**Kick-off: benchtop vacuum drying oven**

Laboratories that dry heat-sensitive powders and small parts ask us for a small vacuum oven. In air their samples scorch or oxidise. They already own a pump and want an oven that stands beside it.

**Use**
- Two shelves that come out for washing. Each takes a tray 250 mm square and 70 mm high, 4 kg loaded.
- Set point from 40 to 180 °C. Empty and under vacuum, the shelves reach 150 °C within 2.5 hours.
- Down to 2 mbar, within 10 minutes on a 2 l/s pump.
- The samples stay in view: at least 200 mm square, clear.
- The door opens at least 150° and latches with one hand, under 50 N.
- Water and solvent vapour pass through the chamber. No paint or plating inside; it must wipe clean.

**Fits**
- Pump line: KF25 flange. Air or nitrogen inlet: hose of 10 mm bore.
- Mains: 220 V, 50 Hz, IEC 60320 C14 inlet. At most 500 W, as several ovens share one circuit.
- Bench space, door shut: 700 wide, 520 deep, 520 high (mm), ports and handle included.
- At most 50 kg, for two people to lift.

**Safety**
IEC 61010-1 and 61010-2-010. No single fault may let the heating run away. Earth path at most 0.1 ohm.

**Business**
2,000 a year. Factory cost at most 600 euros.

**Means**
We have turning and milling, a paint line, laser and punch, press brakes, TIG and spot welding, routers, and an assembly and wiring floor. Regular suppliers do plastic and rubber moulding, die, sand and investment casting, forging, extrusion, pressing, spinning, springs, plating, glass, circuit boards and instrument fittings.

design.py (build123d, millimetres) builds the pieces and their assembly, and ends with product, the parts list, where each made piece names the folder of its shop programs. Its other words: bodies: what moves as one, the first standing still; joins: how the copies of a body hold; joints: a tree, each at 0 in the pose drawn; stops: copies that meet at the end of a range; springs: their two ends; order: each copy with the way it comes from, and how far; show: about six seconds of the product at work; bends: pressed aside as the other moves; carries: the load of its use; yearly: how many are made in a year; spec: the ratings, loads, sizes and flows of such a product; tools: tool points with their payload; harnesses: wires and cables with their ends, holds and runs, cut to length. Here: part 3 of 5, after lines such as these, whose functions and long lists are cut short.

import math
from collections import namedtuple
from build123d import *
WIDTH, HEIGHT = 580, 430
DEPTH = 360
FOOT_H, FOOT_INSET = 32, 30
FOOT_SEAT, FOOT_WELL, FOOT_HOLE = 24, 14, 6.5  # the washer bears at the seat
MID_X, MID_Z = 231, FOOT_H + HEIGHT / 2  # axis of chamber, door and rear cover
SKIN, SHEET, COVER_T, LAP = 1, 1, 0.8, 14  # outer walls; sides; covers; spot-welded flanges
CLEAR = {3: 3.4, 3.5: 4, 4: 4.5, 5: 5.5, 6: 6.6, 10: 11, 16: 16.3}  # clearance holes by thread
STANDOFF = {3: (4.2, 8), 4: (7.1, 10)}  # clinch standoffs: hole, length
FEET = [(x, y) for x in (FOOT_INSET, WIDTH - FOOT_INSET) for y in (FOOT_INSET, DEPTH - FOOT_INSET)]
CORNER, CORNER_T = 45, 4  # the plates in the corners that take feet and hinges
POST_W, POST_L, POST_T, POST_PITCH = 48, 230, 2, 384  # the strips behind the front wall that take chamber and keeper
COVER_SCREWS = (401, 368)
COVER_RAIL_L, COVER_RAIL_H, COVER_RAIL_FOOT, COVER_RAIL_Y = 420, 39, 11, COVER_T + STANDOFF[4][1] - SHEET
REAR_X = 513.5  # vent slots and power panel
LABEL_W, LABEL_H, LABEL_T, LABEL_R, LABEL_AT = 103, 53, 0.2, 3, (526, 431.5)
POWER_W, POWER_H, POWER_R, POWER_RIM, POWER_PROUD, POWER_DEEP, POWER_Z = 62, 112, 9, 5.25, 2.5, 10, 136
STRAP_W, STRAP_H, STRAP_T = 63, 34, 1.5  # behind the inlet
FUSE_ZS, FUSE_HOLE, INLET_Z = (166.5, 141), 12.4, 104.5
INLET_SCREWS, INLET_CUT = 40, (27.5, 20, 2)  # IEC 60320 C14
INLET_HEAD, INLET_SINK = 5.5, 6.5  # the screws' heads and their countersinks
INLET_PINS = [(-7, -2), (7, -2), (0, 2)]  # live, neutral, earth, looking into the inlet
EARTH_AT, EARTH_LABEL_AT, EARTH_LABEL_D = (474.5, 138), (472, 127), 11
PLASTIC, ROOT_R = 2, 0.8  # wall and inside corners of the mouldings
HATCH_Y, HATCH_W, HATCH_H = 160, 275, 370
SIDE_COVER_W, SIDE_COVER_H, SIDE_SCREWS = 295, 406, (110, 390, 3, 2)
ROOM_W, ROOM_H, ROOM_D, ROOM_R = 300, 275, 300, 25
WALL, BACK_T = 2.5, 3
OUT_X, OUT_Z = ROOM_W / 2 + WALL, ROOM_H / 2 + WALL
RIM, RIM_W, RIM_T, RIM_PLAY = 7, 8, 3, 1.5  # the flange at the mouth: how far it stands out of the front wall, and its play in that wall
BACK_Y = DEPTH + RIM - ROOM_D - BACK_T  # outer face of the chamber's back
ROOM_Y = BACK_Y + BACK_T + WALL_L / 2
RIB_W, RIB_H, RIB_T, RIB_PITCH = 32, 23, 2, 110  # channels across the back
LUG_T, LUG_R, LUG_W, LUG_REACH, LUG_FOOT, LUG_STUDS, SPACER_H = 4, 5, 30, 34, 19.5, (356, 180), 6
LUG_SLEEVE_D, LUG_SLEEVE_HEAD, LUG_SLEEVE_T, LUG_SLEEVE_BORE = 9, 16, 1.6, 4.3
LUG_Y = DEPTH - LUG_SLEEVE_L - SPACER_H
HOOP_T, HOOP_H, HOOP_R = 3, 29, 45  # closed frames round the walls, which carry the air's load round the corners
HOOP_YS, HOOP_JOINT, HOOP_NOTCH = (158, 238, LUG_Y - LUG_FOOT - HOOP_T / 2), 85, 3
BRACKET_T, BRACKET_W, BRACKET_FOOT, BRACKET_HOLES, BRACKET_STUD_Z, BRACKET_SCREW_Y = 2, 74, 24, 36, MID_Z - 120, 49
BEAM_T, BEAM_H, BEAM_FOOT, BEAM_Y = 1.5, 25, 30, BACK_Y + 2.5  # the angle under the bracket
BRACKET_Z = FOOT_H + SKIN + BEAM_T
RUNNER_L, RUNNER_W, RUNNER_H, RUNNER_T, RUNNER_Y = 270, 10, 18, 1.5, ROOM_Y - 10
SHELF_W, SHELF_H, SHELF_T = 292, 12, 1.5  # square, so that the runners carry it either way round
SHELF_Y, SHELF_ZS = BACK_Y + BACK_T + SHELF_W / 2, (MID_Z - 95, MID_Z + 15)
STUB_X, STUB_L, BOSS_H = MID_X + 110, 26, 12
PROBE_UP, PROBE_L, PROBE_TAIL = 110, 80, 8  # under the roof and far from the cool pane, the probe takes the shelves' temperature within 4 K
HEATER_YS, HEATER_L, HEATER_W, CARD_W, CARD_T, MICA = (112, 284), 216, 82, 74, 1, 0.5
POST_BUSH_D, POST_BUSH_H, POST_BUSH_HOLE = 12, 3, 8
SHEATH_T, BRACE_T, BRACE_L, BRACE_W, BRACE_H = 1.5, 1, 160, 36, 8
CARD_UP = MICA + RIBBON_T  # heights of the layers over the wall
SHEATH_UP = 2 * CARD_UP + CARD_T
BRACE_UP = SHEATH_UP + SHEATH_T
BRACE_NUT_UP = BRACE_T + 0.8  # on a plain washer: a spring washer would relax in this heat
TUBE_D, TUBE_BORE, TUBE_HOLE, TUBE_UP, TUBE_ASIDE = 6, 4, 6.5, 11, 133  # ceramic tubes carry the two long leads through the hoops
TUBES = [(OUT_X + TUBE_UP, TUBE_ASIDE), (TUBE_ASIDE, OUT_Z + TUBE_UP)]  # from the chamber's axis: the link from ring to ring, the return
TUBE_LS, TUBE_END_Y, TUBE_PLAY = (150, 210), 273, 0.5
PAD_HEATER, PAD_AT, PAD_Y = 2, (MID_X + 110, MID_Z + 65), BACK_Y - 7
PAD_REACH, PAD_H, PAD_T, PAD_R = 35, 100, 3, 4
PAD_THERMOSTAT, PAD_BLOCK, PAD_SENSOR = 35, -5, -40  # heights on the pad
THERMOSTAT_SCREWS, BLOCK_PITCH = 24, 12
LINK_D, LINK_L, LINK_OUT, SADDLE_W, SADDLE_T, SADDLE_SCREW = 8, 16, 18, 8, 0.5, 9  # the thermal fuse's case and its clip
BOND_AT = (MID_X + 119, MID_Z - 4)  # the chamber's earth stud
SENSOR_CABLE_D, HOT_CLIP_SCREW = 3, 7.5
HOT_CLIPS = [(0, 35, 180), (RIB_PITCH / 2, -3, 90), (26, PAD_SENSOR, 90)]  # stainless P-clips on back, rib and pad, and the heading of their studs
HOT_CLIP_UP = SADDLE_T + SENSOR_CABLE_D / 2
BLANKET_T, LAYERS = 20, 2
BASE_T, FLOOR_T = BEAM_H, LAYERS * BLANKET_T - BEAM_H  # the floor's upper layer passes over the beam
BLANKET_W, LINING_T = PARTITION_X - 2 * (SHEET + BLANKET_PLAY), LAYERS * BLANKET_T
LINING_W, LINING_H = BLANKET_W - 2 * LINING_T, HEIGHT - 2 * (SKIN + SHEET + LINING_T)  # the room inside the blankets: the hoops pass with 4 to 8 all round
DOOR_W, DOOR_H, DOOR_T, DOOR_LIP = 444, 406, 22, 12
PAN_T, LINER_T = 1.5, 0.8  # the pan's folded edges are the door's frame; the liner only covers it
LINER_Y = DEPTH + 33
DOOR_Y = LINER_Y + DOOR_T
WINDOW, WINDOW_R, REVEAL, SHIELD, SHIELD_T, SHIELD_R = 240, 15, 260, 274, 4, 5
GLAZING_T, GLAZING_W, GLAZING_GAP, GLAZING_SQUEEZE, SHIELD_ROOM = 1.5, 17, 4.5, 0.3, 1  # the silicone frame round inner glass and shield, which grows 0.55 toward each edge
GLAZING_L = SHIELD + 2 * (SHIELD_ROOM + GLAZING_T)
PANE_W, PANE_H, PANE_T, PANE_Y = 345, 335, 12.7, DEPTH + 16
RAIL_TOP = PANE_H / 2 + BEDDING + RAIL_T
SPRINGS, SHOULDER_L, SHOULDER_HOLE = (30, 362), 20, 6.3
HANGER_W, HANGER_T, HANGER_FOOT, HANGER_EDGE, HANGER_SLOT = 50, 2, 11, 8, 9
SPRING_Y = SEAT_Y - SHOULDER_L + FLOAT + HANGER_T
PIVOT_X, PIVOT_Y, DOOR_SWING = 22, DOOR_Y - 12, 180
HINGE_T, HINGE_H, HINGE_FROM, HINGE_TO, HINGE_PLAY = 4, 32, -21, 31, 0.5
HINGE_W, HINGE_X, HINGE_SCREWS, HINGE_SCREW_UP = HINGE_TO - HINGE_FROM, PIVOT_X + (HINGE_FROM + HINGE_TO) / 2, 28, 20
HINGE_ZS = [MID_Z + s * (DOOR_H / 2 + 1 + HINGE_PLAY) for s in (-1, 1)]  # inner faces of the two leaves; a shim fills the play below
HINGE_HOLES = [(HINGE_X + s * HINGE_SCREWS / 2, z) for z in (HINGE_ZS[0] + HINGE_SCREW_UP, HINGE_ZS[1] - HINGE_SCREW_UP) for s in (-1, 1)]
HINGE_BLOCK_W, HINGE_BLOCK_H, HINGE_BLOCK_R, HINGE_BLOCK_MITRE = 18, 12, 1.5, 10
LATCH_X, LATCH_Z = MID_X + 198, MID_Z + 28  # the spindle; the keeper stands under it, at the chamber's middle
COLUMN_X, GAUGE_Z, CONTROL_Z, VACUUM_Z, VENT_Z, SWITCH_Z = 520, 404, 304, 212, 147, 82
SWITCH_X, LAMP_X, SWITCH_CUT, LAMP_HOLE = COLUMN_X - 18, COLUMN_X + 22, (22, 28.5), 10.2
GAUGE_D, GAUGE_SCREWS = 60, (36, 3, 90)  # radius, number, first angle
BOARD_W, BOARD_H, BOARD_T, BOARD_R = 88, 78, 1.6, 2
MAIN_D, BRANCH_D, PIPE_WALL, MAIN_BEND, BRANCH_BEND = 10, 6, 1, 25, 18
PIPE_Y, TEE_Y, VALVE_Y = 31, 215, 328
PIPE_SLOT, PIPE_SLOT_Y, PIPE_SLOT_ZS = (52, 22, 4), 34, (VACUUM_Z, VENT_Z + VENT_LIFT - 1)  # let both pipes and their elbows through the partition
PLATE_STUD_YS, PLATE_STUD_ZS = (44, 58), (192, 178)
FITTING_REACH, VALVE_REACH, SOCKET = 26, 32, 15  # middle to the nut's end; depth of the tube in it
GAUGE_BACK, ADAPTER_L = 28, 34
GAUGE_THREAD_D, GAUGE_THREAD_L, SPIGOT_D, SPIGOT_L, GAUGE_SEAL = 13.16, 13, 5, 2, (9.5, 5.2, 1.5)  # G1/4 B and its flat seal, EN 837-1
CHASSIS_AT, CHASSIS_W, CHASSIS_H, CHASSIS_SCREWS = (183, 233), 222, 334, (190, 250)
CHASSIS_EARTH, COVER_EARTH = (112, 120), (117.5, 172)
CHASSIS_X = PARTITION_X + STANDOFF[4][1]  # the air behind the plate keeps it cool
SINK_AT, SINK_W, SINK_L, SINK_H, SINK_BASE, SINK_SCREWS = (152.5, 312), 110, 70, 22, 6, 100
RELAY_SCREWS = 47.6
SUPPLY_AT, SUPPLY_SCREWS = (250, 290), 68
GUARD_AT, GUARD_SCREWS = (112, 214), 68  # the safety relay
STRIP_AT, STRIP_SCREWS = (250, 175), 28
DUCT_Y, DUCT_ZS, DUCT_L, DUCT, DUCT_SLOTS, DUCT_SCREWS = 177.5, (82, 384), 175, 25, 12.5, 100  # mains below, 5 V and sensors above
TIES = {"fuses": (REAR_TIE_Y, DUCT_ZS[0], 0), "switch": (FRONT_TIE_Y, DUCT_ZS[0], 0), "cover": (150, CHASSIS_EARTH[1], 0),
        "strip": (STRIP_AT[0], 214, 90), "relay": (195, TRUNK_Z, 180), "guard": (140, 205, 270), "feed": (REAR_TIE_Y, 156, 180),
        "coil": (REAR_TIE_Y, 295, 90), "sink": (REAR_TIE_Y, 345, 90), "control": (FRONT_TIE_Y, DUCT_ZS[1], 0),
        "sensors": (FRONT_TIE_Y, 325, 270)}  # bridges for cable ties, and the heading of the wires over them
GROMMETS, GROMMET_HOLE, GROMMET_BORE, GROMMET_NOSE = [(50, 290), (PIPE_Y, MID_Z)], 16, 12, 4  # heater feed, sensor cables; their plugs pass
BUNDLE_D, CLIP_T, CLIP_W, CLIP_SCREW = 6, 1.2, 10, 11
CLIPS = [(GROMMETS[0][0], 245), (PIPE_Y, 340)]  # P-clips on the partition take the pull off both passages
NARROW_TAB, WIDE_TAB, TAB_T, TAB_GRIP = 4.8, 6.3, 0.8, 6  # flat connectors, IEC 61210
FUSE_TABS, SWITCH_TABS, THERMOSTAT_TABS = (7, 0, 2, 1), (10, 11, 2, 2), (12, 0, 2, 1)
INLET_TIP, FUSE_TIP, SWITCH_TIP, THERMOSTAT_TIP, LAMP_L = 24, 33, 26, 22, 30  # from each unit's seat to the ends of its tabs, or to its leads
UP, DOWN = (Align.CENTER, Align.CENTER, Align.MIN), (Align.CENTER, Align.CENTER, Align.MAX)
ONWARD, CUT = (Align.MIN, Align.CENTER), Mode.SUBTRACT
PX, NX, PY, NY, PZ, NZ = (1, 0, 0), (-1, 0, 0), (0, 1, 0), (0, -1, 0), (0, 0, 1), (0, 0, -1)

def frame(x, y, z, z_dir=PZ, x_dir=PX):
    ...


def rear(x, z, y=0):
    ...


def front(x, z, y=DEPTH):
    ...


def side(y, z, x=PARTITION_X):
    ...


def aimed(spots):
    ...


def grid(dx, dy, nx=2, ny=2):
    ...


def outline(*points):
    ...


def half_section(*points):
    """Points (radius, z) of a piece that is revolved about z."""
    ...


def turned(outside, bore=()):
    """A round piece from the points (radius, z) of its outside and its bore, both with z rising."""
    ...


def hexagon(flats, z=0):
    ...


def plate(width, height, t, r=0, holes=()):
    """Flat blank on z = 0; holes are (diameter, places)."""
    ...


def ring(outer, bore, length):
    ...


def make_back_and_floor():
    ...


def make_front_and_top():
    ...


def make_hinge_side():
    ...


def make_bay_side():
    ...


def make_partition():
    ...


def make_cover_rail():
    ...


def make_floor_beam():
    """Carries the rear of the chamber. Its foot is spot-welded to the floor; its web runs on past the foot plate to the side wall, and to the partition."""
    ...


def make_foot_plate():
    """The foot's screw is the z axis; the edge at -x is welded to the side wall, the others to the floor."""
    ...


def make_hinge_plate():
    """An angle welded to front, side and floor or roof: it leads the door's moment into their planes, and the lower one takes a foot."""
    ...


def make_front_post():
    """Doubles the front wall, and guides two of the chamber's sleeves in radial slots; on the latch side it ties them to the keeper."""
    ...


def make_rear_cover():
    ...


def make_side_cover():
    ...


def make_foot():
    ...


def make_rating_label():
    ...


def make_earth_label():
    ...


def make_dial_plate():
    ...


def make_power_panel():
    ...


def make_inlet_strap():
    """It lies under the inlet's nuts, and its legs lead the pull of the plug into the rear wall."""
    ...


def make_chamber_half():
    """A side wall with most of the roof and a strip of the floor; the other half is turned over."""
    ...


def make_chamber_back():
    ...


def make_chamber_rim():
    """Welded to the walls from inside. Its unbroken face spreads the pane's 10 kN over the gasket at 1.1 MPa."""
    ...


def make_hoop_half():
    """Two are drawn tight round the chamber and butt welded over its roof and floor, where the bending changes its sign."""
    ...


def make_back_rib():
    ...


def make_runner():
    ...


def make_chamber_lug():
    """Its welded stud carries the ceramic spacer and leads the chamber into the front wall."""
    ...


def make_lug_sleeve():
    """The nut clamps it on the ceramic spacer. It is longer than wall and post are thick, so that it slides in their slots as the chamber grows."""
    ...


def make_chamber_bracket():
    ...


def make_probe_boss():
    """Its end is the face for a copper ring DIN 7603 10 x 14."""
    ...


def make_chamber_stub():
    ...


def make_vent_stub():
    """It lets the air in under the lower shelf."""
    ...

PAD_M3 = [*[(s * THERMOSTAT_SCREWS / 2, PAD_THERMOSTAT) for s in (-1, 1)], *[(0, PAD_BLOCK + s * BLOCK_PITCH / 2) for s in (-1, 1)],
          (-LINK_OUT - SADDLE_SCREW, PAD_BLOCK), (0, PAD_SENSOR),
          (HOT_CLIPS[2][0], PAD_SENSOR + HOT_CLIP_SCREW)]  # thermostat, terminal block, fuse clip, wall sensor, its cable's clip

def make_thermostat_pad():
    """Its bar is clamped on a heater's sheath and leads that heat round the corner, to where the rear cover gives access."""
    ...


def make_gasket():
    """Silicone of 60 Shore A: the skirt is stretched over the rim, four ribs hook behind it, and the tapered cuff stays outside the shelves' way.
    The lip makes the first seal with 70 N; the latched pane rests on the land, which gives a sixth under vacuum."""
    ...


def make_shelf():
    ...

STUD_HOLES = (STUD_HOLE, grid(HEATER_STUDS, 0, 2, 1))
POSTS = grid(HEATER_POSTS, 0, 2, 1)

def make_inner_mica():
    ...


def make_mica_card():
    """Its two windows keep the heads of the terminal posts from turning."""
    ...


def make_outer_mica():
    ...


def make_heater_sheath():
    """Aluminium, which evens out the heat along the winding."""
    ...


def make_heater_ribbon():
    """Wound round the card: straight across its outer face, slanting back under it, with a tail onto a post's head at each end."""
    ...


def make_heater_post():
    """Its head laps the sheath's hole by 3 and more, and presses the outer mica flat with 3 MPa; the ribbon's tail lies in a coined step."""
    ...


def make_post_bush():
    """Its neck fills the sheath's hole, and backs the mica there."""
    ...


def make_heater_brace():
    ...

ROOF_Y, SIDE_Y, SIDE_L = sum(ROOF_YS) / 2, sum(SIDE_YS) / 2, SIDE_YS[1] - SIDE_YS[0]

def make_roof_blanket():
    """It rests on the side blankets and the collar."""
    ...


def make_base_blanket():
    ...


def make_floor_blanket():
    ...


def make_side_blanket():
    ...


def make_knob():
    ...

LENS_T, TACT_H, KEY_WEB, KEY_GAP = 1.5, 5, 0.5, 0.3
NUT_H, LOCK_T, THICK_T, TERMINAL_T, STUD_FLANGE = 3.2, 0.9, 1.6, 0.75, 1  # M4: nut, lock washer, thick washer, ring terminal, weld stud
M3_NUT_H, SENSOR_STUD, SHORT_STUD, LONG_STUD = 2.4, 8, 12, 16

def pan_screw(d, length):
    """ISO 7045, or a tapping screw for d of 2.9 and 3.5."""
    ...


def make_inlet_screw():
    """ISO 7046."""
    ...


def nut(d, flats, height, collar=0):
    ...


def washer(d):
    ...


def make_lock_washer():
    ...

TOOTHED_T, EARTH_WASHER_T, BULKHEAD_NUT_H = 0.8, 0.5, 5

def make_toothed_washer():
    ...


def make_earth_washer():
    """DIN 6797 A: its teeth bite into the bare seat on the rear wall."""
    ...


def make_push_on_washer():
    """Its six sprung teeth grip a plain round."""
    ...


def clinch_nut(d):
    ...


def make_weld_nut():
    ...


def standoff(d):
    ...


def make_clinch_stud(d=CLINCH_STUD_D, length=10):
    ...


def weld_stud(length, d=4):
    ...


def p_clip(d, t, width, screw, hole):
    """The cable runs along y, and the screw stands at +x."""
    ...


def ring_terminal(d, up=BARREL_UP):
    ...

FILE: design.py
def make_gauge_stem():
    with BuildPart() as stem:
        Box(14, 14, GAUGE_BACK - 20, align=UP)
        Cylinder(GAUGE_THREAD_D / 2, GAUGE_THREAD_L, align=DOWN)
        Cylinder(SPIGOT_D / 2, GAUGE_THREAD_L + SPIGOT_L, align=DOWN)  # centres the seal
        Cylinder(1.5, GAUGE_THREAD_L + SPIGOT_L, align=DOWN, mode=CUT)
    return stem.part


def make_gauge_dial():
    with BuildPart() as dial:
        with BuildSketch():
            Circle(GAUGE_D / 2 - 1)
            with PolarLocations(25, 51, -45, 270, endpoint=True):
                Rectangle(2, 0.3, mode=CUT)
            with PolarLocations(24, 11, -45, 270, endpoint=True):
                Rectangle(4.4, 0.8, mode=CUT)
        extrude(amount=0.5)
    return dial.part


def make_gauge_pointer():
    with BuildPart() as pointer:
        Cylinder(3, 1.5, align=UP)
        extrude(Plane.XY.offset(0.7) * outline((-1.5, -8), (1.5, -8), (0.25, 23), (-0.25, 23)), 0.5)
    return pointer.part


def make_gauge_glass():
    with BuildPart() as glass:
        Cylinder(GAUGE_D / 2 - 1, 2, align=UP)
    return glass.part


def make_gauge_adapter():
    with BuildPart() as adapter:
        extrude(hexagon(19), -16)
        Cylinder(5, ADAPTER_L, align=DOWN)
        extrude(hexagon(BRANCH_D + 7, -ADAPTER_L), 12)
        Cylinder(GAUGE_THREAD_D / 2, GAUGE_THREAD_L, align=DOWN, mode=CUT)
        Cylinder(SPIGOT_D / 2 + 0.25, GAUGE_THREAD_L + SPIGOT_L, align=DOWN, mode=CUT)
        Hole(BRANCH_D / 2 - PIPE_WALL)
        with Locations((0, 0, -ADAPTER_L)):
            Cylinder(BRANCH_D / 2, SOCKET, align=UP, mode=CUT)
    return adapter.part


def make_probe():
    with BuildPart() as probe:
        revolve(half_section((0, -PROBE_L), (2, -PROBE_L), (2, -10), (5, -10), (5, 0), (3, 0), (3, PROBE_TAIL), (0, PROBE_TAIL)), Axis.Z)
        extrude(hexagon(14), 6)
    return probe.part


# Bought electrical units

def make_inlet_flange():
    with BuildPart() as flange:
        with BuildSketch() as ears:
            Polygon((27, 0), (14, 11.5), (-14, 11.5), (-27, 0), (-14, -11.5), (14, -11.5), align=None)
            fillet(ears.vertices().filter_by(lambda v: abs(v.Y) < 1), 4.5)
        extrude(amount=3)
        add(plate(31, 24, 5, 5))
        fillet(flange.edges().group_by(Axis.Z)[-1], 1)
        extrude(inlet_mouth(0.2), 5, mode=CUT)
        extrude(Plane.XY.offset(1) * inlet_mouth(1.2), 1.5, mode=CUT)
        with Locations((0, 0, 3)), GridLocations(INLET_SCREWS, 0, 2, 1):
            CounterSinkHole(CLEAR[3] / 2, INLET_SINK / 2, counter_sink_angle=90)
    return flange.part


def inlet_mouth(grow=0):
    """IEC 60320 C14."""
    x, y = 12.3 + grow, 8.3 + grow
    return outline((-x, -y), (x, -y), (x, y - 5), (x - 5, y), (5 - x, y), (-x, y - 5))


def make_inlet_body():
    with BuildPart() as body:
        with BuildSketch():
            RectangleRounded(INLET_CUT[0] - 0.4, INLET_CUT[1] - 0.4, INLET_CUT[2])
        extrude(amount=-16)
        extrude(inlet_mouth(0.2), 4.5)
        extrude(Plane.XY.offset(1) * inlet_mouth(1.2), 1.5)
        extrude(Plane.XY.offset(5) * inlet_mouth(), -16.5, mode=CUT)
        add(make_inlet_pins(), mode=CUT)
    return body.part


def make_inlet_pins():
    with BuildPart() as pins:
        with Locations(*[(x, y, -11.5) for x, y in INLET_PINS]):
            Box(2, 4, 15, align=UP)
            Box(TAB_T, NARROW_TAB, INLET_TIP - 11.5, align=DOWN)
            with Locations((0, 0, -2.25)):
                Box(3.5, 7, 1.5)  # moulded into the body
    return pins.part


def make_fuse_holder():
    with BuildPart() as holder:
        revolve(half_section((0, -26), (5.4, -26), (5.4, -10), (6, -10), (6, 0), (7.75, 0), (7.75, 4), (7, 5), (5.2, 5), (5.2, 1), (4, 1), (4, -5),
                             (2.8, -5), (2.8, -20), (0, -20)), Axis.Z)
        with Locations((0, 0, -26)), GridLocations(*FUSE_TABS):
            Box(TAB_T, NARROW_TAB, FUSE_TIP - 26, align=DOWN)
    return holder.part


def make_fuse_cap():
    with BuildPart() as cap:
        revolve(half_section((0, 0), (2.6, 0), (2.6, -4), (4, -4), (4, 1), (5, 1), (5, 5.5), (4.5, 6), (0, 6)), Axis.Z)
        with Locations((0, 0, 6)):
            Box(8, 1.2, 3, mode=CUT)
    return cap.part


def make_fuse():
    with BuildPart() as fuse:
        revolve(half_section((0, -20), (2.6, -20), (2.6, -15), (2.4, -15), (2.4, -5), (2.6, -5), (2.6, 0), (0, 0)), Axis.Z)
    return fuse.part


def make_switch_housing():
    end = SWITCH_CUT[1] / 2
    with BuildPart() as housing:
        add(plate(31, 25, 2.2, 1))
        Box(SWITCH_CUT[1] - 0.3, SWITCH_CUT[0] - 0.3, 17, align=DOWN)
        with BuildSketch(Plane.XZ):
            Polygon((end - 0.2, -SKIN), (end - 0.2, -11), (end + 0.6, -3), (end + 0.6, -SKIN), align=None)
            mirror(about=Plane.YZ)
        extrude(amount=5, both=True)
        with Locations((0, 0, -5.6)):
            Box(SWITCH_CUT[1] - 2.3, SWITCH_CUT[0] - 1.7, 10, align=UP, mode=CUT)
        with Locations((0, 0, 1.1)):
            Cylinder(0.65, SWITCH_CUT[0] - 0.8, rotation=(90, 0, 0), mode=CUT)
        with Locations((SWITCH_TABS[0] / 2, 0, -17)), GridLocations(*SWITCH_TABS):
            Box(TAB_T, WIDE_TAB, SWITCH_TIP - 17, align=DOWN)
    return housing.part


def make_switch_rocker():
    with BuildPart() as rocker:
        with BuildSketch(Plane.XZ):
            Circle(12.95)
            Polygon((0, 1.4), (-13, 3.2), (-13, -2), (13, -2), (13, 3.2), align=None, mode=Mode.INTERSECT)
        extrude(amount=10, both=True)
        Cylinder(0.6, SWITCH_CUT[0] - 0.9, rotation=(90, 0, 0))
    return rocker.part


def make_lamp():
    return turned([(5, -LAMP_L), (5, 0), (6, 0), (6, 1.2), (5.4, 1.8)])


def make_lamp_lens():
    with BuildPart() as lens:
        Cylinder(3.25, 1.3, align=UP)
        fillet(lens.edges().group_by(Axis.Z)[-1], 1.2)
    return lens.part


def make_relay_base():
    return plate(60, 45, 3, 2, [(CLEAR[4], grid(RELAY_SCREWS, 0, 2, 1))])


RELAY_TERMINALS, RELAY_SEAT = (48.6, 25.4), 14

def make_relay_body():
    with BuildPart() as body:
        with Locations((0, 0, 3)):
            add(plate(59, 44, 20, 2))
        with BuildSketch():
            with GridLocations(RELAY_SCREWS + 20, 0, 2, 1):
                SlotOverall(30, 10)
        extrude(amount=23, mode=CUT)
        with Locations((0, 0, RELAY_SEAT)), GridLocations(*RELAY_TERMINALS, 2, 2):
            Box(12, 11, 10, align=UP, mode=CUT)
    return body.part


def screw_terminals(dx, dy, size, rows=2):
    with BuildPart() as terminals:
        with GridLocations(dx, dy, 2, rows):
            Box(size, size, 1, align=UP)
            Cylinder(size / 2 - 1, 3.5, align=UP)
            with Locations((0, 0, 3.5)):
                Box(size, 1, 2, mode=CUT)
    return terminals.part


ENTRY_D, ENTRY_L, ENTRY_DOWN = 3.6, 8, 2  # the wire's way in, under a clamp screw's seat


def wire_entries(pitch, count):
    """A row of bores along y, whose middles lie in the face that takes the wires."""
    with BuildPart() as entries:
        with GridLocations(pitch, 0, count, 1):
            Cylinder(ENTRY_D / 2, 2 * ENTRY_L, rotation=(90, 0, 0))
    return entries.part


SUPPLY_L, SUPPLY_TERMINALS, SUPPLY_SEAT = 60, (16, 52), 10
SUPPLY_ENTRIES = [(0, s * SUPPLY_L / 2, SUPPLY_SEAT - ENTRY_DOWN) for s in (-1, 1)]  # mains, 5 V


def make_power_supply():
    with BuildPart() as supply:
        add(plate(34, SUPPLY_SCREWS + 10, 2, 3, [(CLEAR[3], grid(0, SUPPLY_SCREWS, 1, 2))]))
        Box(34, SUPPLY_L, SUPPLY_SEAT + 2, align=UP)
        Box(34, 44, 24, align=UP)
        chamfer(supply.edges().group_by(Axis.Z)[-1], 1)
        with Locations((0, 0, SUPPLY_SEAT)):
            add(screw_terminals(*SUPPLY_TERMINALS, 7), mode=CUT)
        with Locations(*SUPPLY_ENTRIES):
            add(wire_entries(SUPPLY_TERMINALS[0], 2), mode=CUT)
    return supply.part


GUARD_W, GUARD_TERMINALS, GUARD_OUTLET, GUARD_SEATS = 22, (12, 52), -17, (10, 18)
GUARD_LS = (60, 43)  # lower and upper tier
GUARD_ENTRIES = [(0, s * GUARD_LS[tier] / 2, GUARD_SEATS[tier] - ENTRY_DOWN) for s, tier in ((-1, 0), (-1, 1), (1, 0))]  # poles in, poles out, coil
GUARD_CASE, GUARD_CASE_AT = (12.7, 29, 15.7), (0, 5, GUARD_SEATS[1] + 2)


def make_safety_relay_terminals():
    """Two tiers at the lower end take both poles in and out; the coil's pair is at the upper end."""
    with BuildPart() as terminals:
        with Locations((0, 0, GUARD_SEATS[0])):
            add(screw_terminals(*GUARD_TERMINALS, 7))
        with Locations((0, GUARD_OUTLET, GUARD_SEATS[1])):
            add(screw_terminals(*GUARD_TERMINALS, 7, rows=1))
    return terminals.part


def make_safety_relay_socket():
    """Its retaining clip spans the relay."""
    with BuildPart() as socket:
        add(plate(GUARD_W, GUARD_SCREWS + 10, 2, 3, [(CLEAR[3], grid(0, GUARD_SCREWS, 1, 2))]))
        for length, seat in zip(GUARD_LS, GUARD_SEATS):
            Box(GUARD_W, length, seat + 2, align=UP)
        add(make_safety_relay_terminals(), mode=CUT)
        with Locations(*GUARD_ENTRIES):
            add(wire_entries(GUARD_TERMINALS[0], 2), mode=CUT)
        with Locations(GUARD_CASE_AT):
            Box(5, GUARD_CASE[1] + 3, GUARD_CASE[2] + 1.5, align=UP)
            add(make_safety_relay(), mode=CUT)
    return socket.part


def make_safety_relay():
    with BuildPart() as relay:
        Box(*GUARD_CASE, align=UP)
        chamfer(relay.edges().group_by(Axis.Z)[-1], 0.5)
        with Locations(*[(0, y) for y in (-12.5, -7.5, -2.5, 12.5)]), GridLocations(7.5, 0, 2, 1):
            Box(1, 1, 3.5, align=DOWN)  # pins
    return relay.part


BLOCK_W, POLE_UP, POLE_BORE, POLE_SCREWS = 19, 5.25, 3.5, 9.6  # the ceramic terminal block
LEAD_UP = POLE_UP - POLE_BORE / 2 + 0.5  # a lead of 1 mm as it is clamped


def terminal_housing(pitch):
    with BuildPart() as housing:
        add(plate(3 * pitch - 1, BLOCK_W, 2 * POLE_UP, holes=[(3.2, grid(pitch, 0, 2, 1))]))
        with Locations((0, 0, POLE_UP)):
            with GridLocations(pitch, POLE_SCREWS, 3, 2):
                Cylinder(3.2, 15.5 - POLE_UP, align=UP)
                Cylinder(2, 15.5, align=UP, mode=CUT)
            with GridLocations(pitch, 0, 3, 1):
                Cylinder(2.7, BLOCK_W, rotation=(90, 0, 0), mode=CUT)
    return housing.part


def terminal_tubes(pitch):
    with BuildPart() as tubes:
        with Locations((0, 0, POLE_UP)):
            with GridLocations(pitch, 0, 3, 1):
                Cylinder(2.7, 15, rotation=(90, 0, 0))
            with GridLocations(pitch, POLE_SCREWS, 3, 2):
                Cylinder(2, 5, align=UP)
                Cylinder(1.5, 5, align=UP, mode=CUT)
            with GridLocations(pitch, 0, 3, 1):
                Cylinder(POLE_BORE / 2, 15, rotation=(90, 0, 0), mode=CUT)
    return tubes.part


def make_pole_screw():
    with BuildPart() as screw:
        Cylinder(1.5, 8, align=UP)
        with Locations((0, 0, 8)):
            Box(3, 0.6, 2, mode=CUT)
    return screw.part


STRIP_PITCH, STRIP_L, STRIP_H, STRIP_FLANGE, STRIP_UP = 10, 28, 18, 2, 7


def make_strip_terminals():
    """Each pole's bar joins four spring clamps, so that every wire has its own."""
    with BuildPart() as terminals:
        with Locations((0, 0, STRIP_UP)), GridLocations(STRIP_PITCH, 0, 2, 1):
            Box(STRIP_PITCH - 2, STRIP_L - 2 * ENTRY_L, 5)
    return terminals.part


def make_terminal_strip():
    with BuildPart() as strip:
        add(plate(STRIP_SCREWS + 8, 10, STRIP_FLANGE, 2, [(CLEAR[3], grid(STRIP_SCREWS, 0, 2, 1))]))
        Box(2 * STRIP_PITCH + 1, STRIP_L, STRIP_H, align=UP)
        add(make_strip_terminals(), mode=CUT)
        with Locations((0, 0, STRIP_UP)), GridLocations(0, STRIP_L, 1, 2):
            add(wire_entries(STRIP_PITCH / 2, 4), mode=CUT)
        with Locations((0, 0, STRIP_H)), GridLocations(STRIP_PITCH / 2, STRIP_L - ENTRY_L, 4, 2):
            Box(3.5, 2.5, 5, align=DOWN, mode=CUT)  # a screwdriver opens each clamp here
    return strip.part


def make_thermal_fuse():
    """Link and leads, which reach into the block's two outer poles."""
    tip = 2 - LINK_OUT
    with BuildPart() as fuse:
        with BuildLine() as leads:
            FilletPolyline((-BLOCK_PITCH, tip), (-BLOCK_PITCH, 0), (BLOCK_PITCH, 0), (BLOCK_PITCH, tip), radius=1.5)
        with BuildSketch(Plane((-BLOCK_PITCH, tip, 0), z_dir=PY)):
            Circle(0.5)
        sweep(path=leads.line)
    return fuse.part


def make_thermal_fuse_case():
    """It insulates the link from the pad that it lies on, and holds the bare leads 3.5 over it."""
    with BuildPart() as case:
        with BuildSketch(Plane.YZ):
            Circle(LINK_D / 2)
            Circle(0.5, mode=CUT)
        extrude(amount=LINK_L / 2, both=True)
    return case.part


def make_fuse_clip():
    r = LINK_D / 2
    with BuildPart() as clip:
        with BuildSketch(Plane.YZ):
            for grow, mode in ((SADDLE_T, Mode.ADD), (0, CUT)):
                SlotCenterToCenter(LINK_D, LINK_D + 2 * grow, rotation=90, mode=mode)
            Rectangle(2 * LINK_D, 2 * LINK_D, align=(Align.CENTER, Align.MAX), mode=CUT)
            Rectangle(LINK_D, r / 2, align=(Align.MAX, Align.MIN), mode=CUT)
            with Locations((r, 0)):
                Rectangle(SADDLE_SCREW, SADDLE_T, align=Align.MIN)
        extrude(amount=SADDLE_W / 2, both=True)
        with Locations((0, SADDLE_SCREW)):
            Hole(CLEAR[3] / 2)
    return clip.part


def make_thermostat_cap():
    with BuildPart() as cap:
        add(plate(THERMOSTAT_SCREWS + 8, 8.2, 0.8, 4, [(CLEAR[3], grid(THERMOSTAT_SCREWS, 0, 2, 1))]))
        Cylinder(9.7, 0.8, align=UP)
        Cylinder(8.1, 4.5, align=UP)
    return cap.part


def make_thermostat_body():
    with BuildPart() as body:
        revolve(half_section((0, 4.5), (7.5, 4.5), (7.5, 13), (0, 13)), Axis.Z)
        with Locations((0, 0, 13)):
            Box(1.6, 13, 3)
            Cylinder(1.75, 6, align=UP)  # reset button
    return body.part


def make_thermostat_tabs():
    with BuildPart() as tabs:
        with Locations((0, 0, 13)), GridLocations(*THERMOSTAT_TABS):
            Box(TAB_T, WIDE_TAB, THERMOSTAT_TIP - 13, align=UP)
    return tabs.part


def make_display():
    """Four digits of seven bars."""
    with BuildPart() as display:
        Box(50.3, 19, 8, align=UP)
        with BuildSketch(Plane.XY.offset(8)):
            with GridLocations(12.7, 0, 4, 1):
                with GridLocations(0, 6.4, 1, 3):
                    Rectangle(5, 1.3)
                with GridLocations(6.8, 6.6, 2, 2):
                    Rectangle(1.3, 5.6)
        extrude(amount=-0.3, mode=CUT)
    return display.part


def make_key_switch():
    with BuildPart() as switch:
        Box(6, 6, 3.5, align=UP)
        Cylinder(1.75, TACT_H, align=UP)
    return switch.part


def make_duct():
    with BuildPart() as duct:
        Box(DUCT_L, DUCT, DUCT, align=UP)
        with Locations((0, 0, 1.5)):
            Box(DUCT_L, DUCT - 3, DUCT, align=UP, mode=CUT)
        with Locations((0, 0, 4)), GridLocations(DUCT_SLOTS, 0, round(DUCT_L / DUCT_SLOTS) - 1, 1):
            Box(6, DUCT, DUCT, align=UP, mode=CUT)
        with GridLocations(DUCT_SCREWS, 0, 2, 1):
            Hole(2)
    return duct.part


def make_duct_lid():
    with BuildPart() as lid:
        with Locations((0, 0, 1.2)):
            Box(DUCT_L, DUCT + 2.4, 5, align=DOWN)
        Box(DUCT_L, DUCT, 5, align=DOWN, mode=CUT)
    return lid.part


# Where things stand

def placed(piece, places, up=0):
    """A copy at each place, raised along the place's own z."""
    return [place * Pos(0, 0, up) * piece for place in places]


def on(place, spots):
    return [place * (point if isinstance(point, Location) else Pos(*point)) for point in spots]


def behind(places):
    return [place * FLIP for place in places]


def layers(place):
    return [place * Pos(0, 0, k * BLANKET_T) for k in range(LAYERS)]


FLIP, QUARTER, OPPOSITE = Rot(180, 0, 0), Rot(0, 0, 90), [Rot(0, 0, 180), Rot(0, 0, 0)]
TOP_Z = FOOT_H + HEIGHT
AT_FEET = on(Pos(), FEET)
AT_COVER_RAILS = [frame(MID_X, COVER_RAIL_Y, FOOT_H + SKIN), frame(MID_X, COVER_RAIL_Y, TOP_Z - SKIN, NZ, NX)]
AT_HINGE_PLATES = [frame(HINGE_X, DEPTH - SKIN, FOOT_H + SKIN), frame(HINGE_X, DEPTH - SKIN, TOP_Z - SKIN, NZ, NX)]
AT_HINGE_SCREWS = [front(*hole) for hole in HINGE_HOLES]
AT_FOOT_PLATES = [frame(*FEET[k], FOOT_H + SKIN + CORNER_T / 2, *ways) for k, ways in ((0, (PZ, PX)), (2, (NZ, NX)), (3, (PZ, NX)))]
AT_POSTS = [frame(MID_X + s * POST_PITCH / 2, DEPTH - SKIN, MID_Z, NY, (s, 0, 0)) for s in (-1, 1)]
AT_COVER_SCREWS = on(rear(MID_X, MID_Z), grid(*COVER_SCREWS))
AT_SIDE_SCREWS = on(side(HATCH_Y, MID_Z, WIDTH), grid(*SIDE_SCREWS))
AT_INLET = rear(REAR_X, INLET_Z, POWER_DEEP)
AT_INLET_SCREWS = on(AT_INLET, grid(INLET_SCREWS, 0, 2, 1))
AT_FUSES = [rear(REAR_X, z, POWER_DEEP) for z in FUSE_ZS]
AT_EARTH_OUT, AT_EARTH_IN = rear(*EARTH_AT), front(*EARTH_AT, SKIN)

AT_WALLS = [frame(MID_X, 0, MID_Z + OUT_Z), frame(MID_X + OUT_X, 0, MID_Z, PX, NZ),
            frame(MID_X, 0, MID_Z - OUT_Z, NZ, NX), frame(MID_X - OUT_X, 0, MID_Z, NX, PZ)]  # top, bay side, bottom, hinge side
AT_HEATERS, HEATER_WAYS = [wall * Pos(0, y) for y in HEATER_YS for wall in AT_WALLS], [PZ, PX, NZ, NX] * len(HEATER_YS)
AT_BACK, AT_PROBE = rear(MID_X, MID_Z, BACK_Y), rear(MID_X, MID_Z + PROBE_UP, BACK_Y)
AT_HOOPS = [frame(MID_X, y - HOOP_T / 2, MID_Z, PY, way) for way in (NX, PX) for y in HOOP_YS]
AT_RUNNERS = [frame(MID_X + s * ROOM_W / 2, RUNNER_Y, z - RUNNER_T + RUNNER_H / 2, (s, 0, 0), PZ) for z in SHELF_ZS for s in (-1, 1)]
AT_LUGS = [frame(MID_X + s * OUT_X, LUG_Y, MID_Z + up * LUG_STUDS[1] / 2, PY, (s, 0, 0)) for up in (-1, 1) for s in (-1, 1)]
AT_LUG_STUDS = behind(on(rear(MID_X, MID_Z, DEPTH), grid(*LUG_STUDS)))
AT_BRACES = [heater * Pos(0, 0, BRACE_UP + (PAD_T if k == PAD_HEATER else 0)) for k, heater in enumerate(AT_HEATERS, 1)]
AT_HEATER_STUDS, AT_BRACE_HOLES = [[stud for place in places for stud in on(place, STUD_HOLES[1])] for places in (AT_HEATERS, AT_BRACES)]
AT_HEATER_POSTS = [heater * post * turn for heater in AT_HEATERS for post, turn in zip(POSTS, OPPOSITE)]
FIRST_POST = 2  # its terminal points back toward the thermostat
AT_POST_TERMINALS = [post * Pos(0, 0, BRACE_UP + POST_BUSH_H + M3_NUT_H) * Rot(0, 0, -90 if k == FIRST_POST else 0) for k, post in enumerate(AT_HEATER_POSTS, 1)]
AT_TUBES = on(rear(MID_X, MID_Z, TUBE_END_Y), TUBES)
AT_TUBE_WASHERS = [*on(rear(MID_X, MID_Z, HOOP_YS[0] - HOOP_T / 2), TUBES), *behind(on(rear(MID_X, MID_Z, HOOP_YS[1] + HOOP_T / 2 + TUBE_PLAY), TUBES))]
AT_BRACKET_STUDS = on(rear(MID_X, BRACKET_STUD_Z, BACK_Y), grid(BRACKET_HOLES, 0, 2, 1))
AT_BRACKET_SCREWS = on(Pos(MID_X, BRACKET_SCREW_Y, FOOT_H), grid(BRACKET_HOLES, 0, 2, 1))
AT_PAD, AT_BOND = rear(*PAD_AT, PAD_Y), rear(*BOND_AT, BACK_Y)
AT_THERMOSTAT, AT_BLOCK, AT_SENSOR = AT_PAD * Pos(0, PAD_THERMOSTAT), AT_PAD * Pos(0, PAD_BLOCK) * QUARTER, AT_PAD * Pos(0, PAD_SENSOR)
AT_LINK = AT_BLOCK * Pos(0, LINK_OUT, LEAD_UP)
AT_HOT_CLIPS = [face * clip for face, clip in zip((AT_BACK * Pos(0, 0, STUD_FLANGE), AT_BACK * Pos(0, 0, RIB_H + STUD_FLANGE), AT_PAD), aimed(HOT_CLIPS))]
AT_SENSOR_STUDS = [clip * Pos(HOT_CLIP_SCREW, 0) for clip in AT_HOT_CLIPS[:2]]
AT_BASE_BLANKET = Pos(MID_X, ROOF_Y, MID_Z - LINING_H / 2 - LINING_T)
AT_FLOOR_BLANKET = AT_BASE_BLANKET * Pos(0, 0, BASE_T)
AT_ROOF_BLANKETS = layers(Pos(MID_X, ROOF_Y, MID_Z + LINING_H / 2))[::-1]
AT_SIDE_BLANKETS = layers(side(SIDE_Y, MID_Z, MID_X - BLANKET_W / 2))
AT_BAY_BLANKETS = layers(side(SIDE_Y, MID_Z, MID_X + LINING_W / 2))[::-1]
AT_PACKINGS = [side(*middle, MID_X + LINING_W / 2) for middle in [*[(PIPE_Y, z) for z in PIPE_SLOT_ZS], *GROMMETS]]
AT_PLATE_STUDS = [side(y, z) for z in PLATE_STUD_ZS for y in PLATE_STUD_YS]

AT_DOOR, AT_LINER = front(MID_X, MID_Z, DOOR_Y), front(MID_X, MID_Z, LINER_Y)
AT_SHIELD = AT_DOOR * Pos(0, 0, -PAN_T - GLAZING_T - SHIELD_T / 2)
AT_GLAZING = [AT_SHIELD * Pos(0, 0, -(SHIELD_T + GLAZING_GAP) / 2) * Rot(0, 0, turn) * Pos(0, GLAZING_L / 2) * Rot(-90, 0, 0) for turn in range(0, 360, 90)]
AT_EDGES = [frame(MID_X, 0, MID_Z, NZ, NX), frame(MID_X, 0, MID_Z)]  # toward the door's lower and upper edge
AT_RAILS = [edge * Pos(0, PANE_Y + PANE_T / 2, RAIL_TOP) for edge in AT_EDGES]
AT_HANGERS = [edge * Pos(0, SPRING_Y - HANGER_T, RAIL_TOP) for edge in AT_EDGES]
AT_SPRINGS = on(front(MID_X, MID_Z, SPRING_Y), grid(*SPRINGS))
AT_HINGES = [Pos(PIVOT_X, PIVOT_Y, z) for z in HINGE_ZS]
AT_STOPS = [frame(PIVOT_X + HINGE_FROM + HINGE_T / 2, DEPTH + HINGE_T, z, way, PY) for z, way in zip(HINGE_ZS, (PX, NX))]
AT_HINGE_BLOCKS = [Pos(PIVOT_X, PIVOT_Y, MID_Z + s * ((DOOR_H - HINGE_BLOCK_H) / 2 - PAN_T)) for s in (-1, 1)]
AT_PIVOTS = [frame(PIVOT_X, PIVOT_Y, MID_Z, way) for way in (NZ, PZ)]
AT_LATCH = front(LATCH_X, LATCH_Z, 0)

AT_VALVES = [front(COLUMN_X, z, VALVE_Y) for z in (VACUUM_Z, VENT_Z)]
AT_PORTS = [side(VALVE_Y, z, WIDTH) for z in (VACUUM_Z, VENT_Z)]
AT_GAUGE, AT_CONTROL, AT_LAMP = front(COLUMN_X, GAUGE_Z), front(COLUMN_X, CONTROL_Z), front(LAMP_X, SWITCH_Z)
AT_SWITCH = front(SWITCH_X, SWITCH_Z) * QUARTER
AT_BOARD = AT_CONTROL * Pos(0, 0, -STANDOFF[3][1] - BOARD_T)
AT_CHASSIS, AT_SINK, AT_SUPPLY, AT_GUARD, AT_STRIP = [side(*middle, CHASSIS_X) for middle in (CHASSIS_AT, SINK_AT, SUPPLY_AT, GUARD_AT, STRIP_AT)]
AT_CHASSIS_SCREWS = on(AT_CHASSIS, grid(*CHASSIS_SCREWS))
AT_SINK_SCREWS = on(AT_SINK, grid(SINK_SCREWS, 0, 2, 1))
AT_RELAY = AT_SINK * Pos(0, 0, SINK_BASE) * QUARTER
AT_DUCTS = [side(DUCT_Y, z, CHASSIS_X) for z in DUCT_ZS]
AT_DUCT_SCREWS = [point for duct in AT_DUCTS for point in on(duct, grid(DUCT_SCREWS, 0, 2, 1))]
AT_SUPPLY_SCREWS, AT_STRIP_SCREWS = on(AT_SUPPLY, grid(0, SUPPLY_SCREWS, 1, 2)), on(AT_STRIP, grid(STRIP_SCREWS, 0, 2, 1))
AT_GUARD_SCREWS = on(AT_GUARD, grid(0, GUARD_SCREWS, 1, 2))
AT_GAUGE_SCREWS = on(AT_GAUGE, PolarLocations(*GAUGE_SCREWS))
AT_CHASSIS_EARTH, AT_COVER_EARTH = side(*CHASSIS_EARTH, CHASSIS_X), frame(WIDTH, *COVER_EARTH, NX, NY)
AT_EARTH_SEAT = AT_EARTH_IN * Pos(0, 0, EARTH_WASHER_T + NUT_H)  # on the nut that locks the screw in the wall
# Each earth point with the headings of the ring terminals under its nut
EARTH_POINTS = [(AT_EARTH_SEAT, {"inlet": -90}), (AT_EARTH_SEAT * Pos(0, 0, TERMINAL_T + LOCK_T + NUT_H), {"to chamber": 90, "to chassis": -90}),
                (AT_CHASSIS_EARTH, {"chassis": 180, "to cover": 0}), (AT_COVER_EARTH * Pos(0, 0, STUD_FLANGE), {"cover": -150}),
                (AT_BOND * Pos(0, 0, STUD_FLANGE), {"chamber": 0})]
AT_TERMINALS = {name: point * Pos(0, 0, k * TERMINAL_T) * Rot(0, 0, turns[name]) for point, turns in EARTH_POINTS for k, name in enumerate(turns)}
AT_EARTH_WASHERS = [point * Pos(0, 0, len(turns) * TERMINAL_T) for point, turns in EARTH_POINTS]
AT_CLIPS, AT_TIES = [side(*middle) for middle in CLIPS], dict(zip(TIES, on(side(0, 0, CHASSIS_X), aimed(TIES.values()))))
AT_CLIP_STUDS = [clip * Pos(CLIP_SCREW, 0) for clip in AT_CLIPS]
AT_INLET_TABS = on(AT_INLET * Pos(0, 0, -INLET_TIP), INLET_PINS)
AT_FUSE_TABS = [tab for fuse in AT_FUSES for tab in on(fuse * Pos(0, 0, -FUSE_TIP), grid(*FUSE_TABS))]
AT_SWITCH_TABS = on(AT_SWITCH * Pos(SWITCH_TABS[0] / 2, 0, -SWITCH_TIP), grid(*SWITCH_TABS))
AT_FLAGS = [AT_THERMOSTAT * turn * Pos(0, -THERMOSTAT_TABS[0] / 2, THERMOSTAT_TIP) for turn in OPPOSITE]  # on to the heaters; from the safety relay

if __name__ == "__main__":
    m4_nut, thick_washer, panel_nut = nut(4, 7, NUT_H), ring(12, 4.3, THICK_T), nut(16, 19, 2.5)
    bulkhead_nut, toothed_washer = nut(16, 19, BULKHEAD_NUT_H), make_toothed_washer()
    stud, knob, lug, lock_washer = weld_stud(SHORT_STUD), make_knob(), ring_terminal(4), make_lock_washer()
    long_stud, m3_nut, small_lug = weld_stud(LONG_STUD), nut(3, 5.5, M3_NUT_H), ring_terminal(3)
    assembly = Compound(children=[
        Pos(0, 0, FOOT_H) * make_back_and_floor(),  # Back and floor-1
        Pos(0, 0, FOOT_H) * make_front_and_top(),  # Front and top-1
        frame(0, DEPTH / 2, MID_Z, NX, NY) * make_hinge_side(),  # Hinge side-1
        side(DEPTH / 2, MID_Z, WIDTH) * make_bay_side(),  # Bay side-1
        side(DEPTH / 2, MID_Z) * make_partition(),  # Partition-1
        *placed(make_cover_rail(), AT_COVER_RAILS),  # Cover rail
        Pos(MID_X, BEAM_Y, FOOT_H + SKIN) * make_floor_beam(),  # Floor beam-1
        *placed(make_hinge_plate(), AT_HINGE_PLATES),  # Hinge plate
        *placed(clinch_nut(6), behind(AT_HINGE_SCREWS), SKIN + CORNER_T),  # Hinge nut
        *placed(make_foot_plate(), AT_FOOT_PLATES, -CORNER_T / 2),  # Foot plate
        *placed(make_front_post(), AT_POSTS),  # Front post
        rear(LATCH_X, MID_Z, DEPTH - SKIN - POST_T) * make_weld_nut(),  # Weld nut-1
        *placed(make_foot(), AT_FEET),  # Foot
        *placed(clinch_nut(6), AT_FEET, FOOT_H + SKIN + CORNER_T),  # Foot nut
        *placed(washer(6), AT_FEET, FOOT_SEAT - 1.6),  # Foot washer
        *placed(pan_screw(6, 20), [foot * FLIP for foot in AT_FEET], 1.6 - FOOT_SEAT),  # Foot screw
        rear(MID_X, MID_Z) * make_rear_cover(),  # Rear cover-1
        *placed(standoff(4), AT_COVER_SCREWS, -COVER_T - STANDOFF[4][1]),  # Cover standoff
        *placed(washer(4), AT_COVER_SCREWS),  # Cover washer
        *placed(pan_screw(4, 10), AT_COVER_SCREWS, 0.8),  # Cover screw
        side(HATCH_Y, MID_Z, WIDTH) * make_side_cover(),  # Side cover-1
        *placed(clinch_nut(4), behind(AT_SIDE_SCREWS), SHEET),  # Side nut
        *placed(pan_screw(4, 8), AT_SIDE_SCREWS, COVER_T),  # Side screw
        rear(*LABEL_AT) * make_rating_label(),  # Rating label-1
        rear(*EARTH_LABEL_AT) * make_earth_label(),  # Earth label-1
        front(COLUMN_X, (VACUUM_Z + VENT_Z) / 2) * make_dial_plate(),  # Dial plate-1

        rear(REAR_X, POWER_Z) * make_power_panel(),  # Power panel-1
        AT_INLET * make_inlet_flange(),  # Inlet flange-1
        AT_INLET * make_inlet_body(),  # Inlet body-1
        AT_INLET * make_inlet_pins(),  # Inlet pins-1
        *placed(make_inlet_screw(), AT_INLET_SCREWS, 3 - (INLET_SINK - INLET_HEAD) / 2),  # Inlet screw
        AT_INLET * Pos(0, 0, -PLASTIC - STRAP_T) * FLIP * make_inlet_strap(),  # Inlet strap-1
        *placed(nut(3, 5.5, M3_NUT_H, 1.6), behind(AT_INLET_SCREWS), PLASTIC + STRAP_T),  # Inlet nut
        *placed(make_fuse_holder(), AT_FUSES),  # Fuse holder
        *placed(nut(12, 14, 2), AT_FUSES, -PLASTIC - 2),  # Holder nut
        *placed(make_fuse_cap(), [point * Rot(0, 0, turn) for point, turn in zip(AT_FUSES, (30, 70))]),  # Fuse cap
        *placed(make_fuse(), AT_FUSES),  # Fuse
        *placed(pan_screw(4, 25), [AT_EARTH_OUT], NUT_H + LOCK_T),  # Earth screw
        *placed(m4_nut, [AT_EARTH_OUT, *[point * Pos(0, 0, LOCK_T) for point in AT_EARTH_WASHERS[:-1]]]),  # Earth nut
        *placed(lock_washer, [AT_EARTH_OUT * Pos(0, 0, NUT_H), *AT_EARTH_WASHERS]),  # Lock washer
        AT_EARTH_IN * make_earth_washer(),  # Earth washer-1
        AT_EARTH_SEAT * Pos(0, 0, -NUT_H) * m4_nut,  # Earth nut-6
        AT_TERMINALS["chamber"] * lug,  # Ring terminal-1
        AT_CHASSIS_EARTH * Pos(0, 0, -SHEET) * make_clinch_stud(),  # Chassis earth stud-1
        AT_COVER_EARTH * stud,  # Cover earth stud-1

        *placed(make_chamber_half(), [AT_WALLS[k] * Pos(0, ROOM_Y) for k in (3, 1)]),  # Chamber half
        AT_BACK * Pos(0, 0, -BACK_T) * make_chamber_back(),  # Chamber back-1

        front(MID_X, MID_Z, DEPTH + RIM - RIM_T) * make_chamber_rim(),  # Chamber rim-1
        *placed(make_back_rib(), on(AT_BACK, grid(RIB_PITCH, 0, 2, 1)), RIB_H),  # Back rib
        *placed(make_hoop_half(), AT_HOOPS),  # Hoop half
        *placed(make_runner(), AT_RUNNERS),  # Runner
        *placed(make_chamber_lug(), AT_LUGS),  # Chamber lug
        *placed(long_stud, AT_LUG_STUDS, LUG_Y - DEPTH),  # Lug stud
        *placed(ring(14, 6.2, SPACER_H), AT_LUG_STUDS, LUG_Y - DEPTH),  # Ceramic spacer
        *placed(make_lug_sleeve(), AT_LUG_STUDS),  # Lug sleeve
        *placed(lock_washer, AT_LUG_STUDS, LUG_SLEEVE_T),  # Lug lock washer
        *placed(m4_nut, AT_LUG_STUDS, LUG_SLEEVE_T + LOCK_T),  # Lug nut
        Pos(MID_X, BACK_Y, BRACKET_Z) * make_chamber_bracket(),  # Chamber bracket-1
        *placed(stud, AT_BRACKET_STUDS),  # Bracket stud
        *placed(thick_washer, AT_BRACKET_STUDS, BRACKET_T),  # Bracket washer
        *placed(lock_washer, AT_BRACKET_STUDS, BRACKET_T + THICK_T),  # Bracket lock washer
        *placed(m4_nut, AT_BRACKET_STUDS, BRACKET_T + THICK_T + LOCK_T),  # Bracket nut
        *placed(clinch_nut(5), AT_BRACKET_SCREWS, SKIN + BEAM_T + BRACKET_T),  # Floor nut
        *placed(pan_screw(5, 8), behind(AT_BRACKET_SCREWS)),  # Floor screw
        AT_PROBE * make_probe_boss(),  # Probe boss-1
        AT_PROBE * Pos(0, 0, BOSS_H) * ring(14, 10.2, 1),  # Sealing ring-1
        AT_PROBE * Pos(0, 0, BOSS_H + 1) * make_probe(),  # Temperature probe-1
        rear(STUB_X, VACUUM_Z, BACK_Y + BACK_T) * make_chamber_stub(),  # Chamber stub-1
        rear(STUB_X, VENT_Z, BACK_Y + BACK_T) * make_vent_stub(),  # Vent stub-1
        AT_BOND * stud,  # Bonding stud-1
        AT_EARTH_WASHERS[-1] * Pos(0, 0, LOCK_T) * m4_nut,  # Bonding nut-1
        front(MID_X, MID_Z) * make_gasket(),  # Gasket-1
        *placed(make_shelf(), [Pos(MID_X, SHELF_Y, z) for z in SHELF_ZS], SHELF_H),  # Shelf

        *placed(long_stud, AT_HEATER_STUDS),  # Brace stud
        *placed(make_inner_mica(), AT_HEATERS),  # Inner mica
        *placed(make_mica_card(), AT_HEATERS, CARD_UP),  # Mica card
        *placed(make_heater_ribbon(), AT_HEATERS, CARD_UP),  # Heater ribbon
        *placed(make_outer_mica(), AT_HEATERS, SHEATH_UP - MICA),  # Outer mica
        *placed(make_heater_sheath(), AT_HEATERS, SHEATH_UP),  # Heater sheath
        *placed(make_heater_post(), AT_HEATER_POSTS, MICA),  # Heater post
        *placed(make_post_bush(), AT_HEATER_POSTS, BRACE_UP),  # Post bush
        *placed(m3_nut, AT_POST_TERMINALS, -M3_NUT_H),  # Post nut
        *placed(small_lug, AT_POST_TERMINALS),  # Post terminal
        *placed(m3_nut, AT_POST_TERMINALS, TERMINAL_T),  # Terminal nut
        *placed(make_heater_brace(), AT_BRACES),  # Heater brace
        *placed(washer(4), AT_BRACE_HOLES, BRACE_T),  # Brace washer
        *placed(m4_nut, AT_BRACE_HOLES, BRACE_NUT_UP),  # Brace nut
        *placed(m4_nut, AT_BRACE_HOLES, BRACE_NUT_UP + NUT_H),  # Brace lock nut
        AT_TUBES[0] * ring(TUBE_D, TUBE_BORE, TUBE_LS[0]),  # Link tube-1
        AT_TUBES[1] * ring(TUBE_D, TUBE_BORE, TUBE_LS[1]),  # Return tube-1
        *placed(make_push_on_washer(), AT_TUBE_WASHERS),  # Tube washer
        AT_PAD * make_thermostat_pad(),  # Thermostat pad-1
        *placed(clinch_nut(3), behind(on(AT_PAD, PAD_M3)), PAD_T),  # Pad nut
        AT_THERMOSTAT * make_thermostat_cap(),  # Thermostat cap-1
        AT_THERMOSTAT * QUARTER * make_thermostat_body(),  # Thermostat body-1
        AT_THERMOSTAT * QUARTER * make_thermostat_tabs(),  # Thermostat tabs-1
        *placed(pan_screw(3, 6), on(AT_PAD, PAD_M3[:2]), 0.8),  # Thermostat screw
        AT_BLOCK * terminal_housing(BLOCK_PITCH),  # Ceramic block-1
        AT_BLOCK * terminal_tubes(BLOCK_PITCH),  # Ceramic block terminals-1
        *placed(make_pole_screw(), on(AT_BLOCK, grid(BLOCK_PITCH, POLE_SCREWS, 3, 2)), LEAD_UP + 0.5),  # Pole screw
        *placed(pan_screw(3, 16), on(AT_PAD, PAD_M3[2:4]), 2 * POLE_UP),  # Block screw
        AT_LINK * make_thermal_fuse(),  # Thermal fuse-1
        AT_LINK * make_thermal_fuse_case(),  # Thermal fuse case-1
        AT_LINK * Pos(0, 0, -LINK_D / 2) * make_fuse_clip(),  # Fuse clip-1
        AT_PAD * Pos(*PAD_M3[4], SADDLE_T) * pan_screw(3, 6),  # Fuse clip screw-1
        AT_SENSOR * ring_terminal(3, HOT_CLIP_UP),  # Wall sensor-1
        AT_SENSOR * Pos(0, 0, TERMINAL_T) * pan_screw(3, 6),  # Sensor screw-1
        *placed(p_clip(SENSOR_CABLE_D, SADDLE_T, SADDLE_W, HOT_CLIP_SCREW, CLEAR[3]), AT_HOT_CLIPS),  # Sensor clip
        AT_PAD * Pos(*PAD_M3[-1], 2 * SADDLE_T) * pan_screw(3, 6),  # Sensor screw-2
        *placed(weld_stud(SENSOR_STUD, 3), AT_SENSOR_STUDS, -STUD_FLANGE),  # Sensor stud
        *placed(m3_nut, AT_SENSOR_STUDS, 2 * SADDLE_T),  # Sensor nut
        AT_BASE_BLANKET * make_base_blanket(),  # Base blanket-1
        AT_FLOOR_BLANKET * make_floor_blanket(),  # Floor blanket-1
        *placed(make_roof_blanket(), AT_ROOF_BLANKETS),  # Roof blanket
        *placed(make_side_blanket(), AT_SIDE_BLANKETS),  # Side blanket
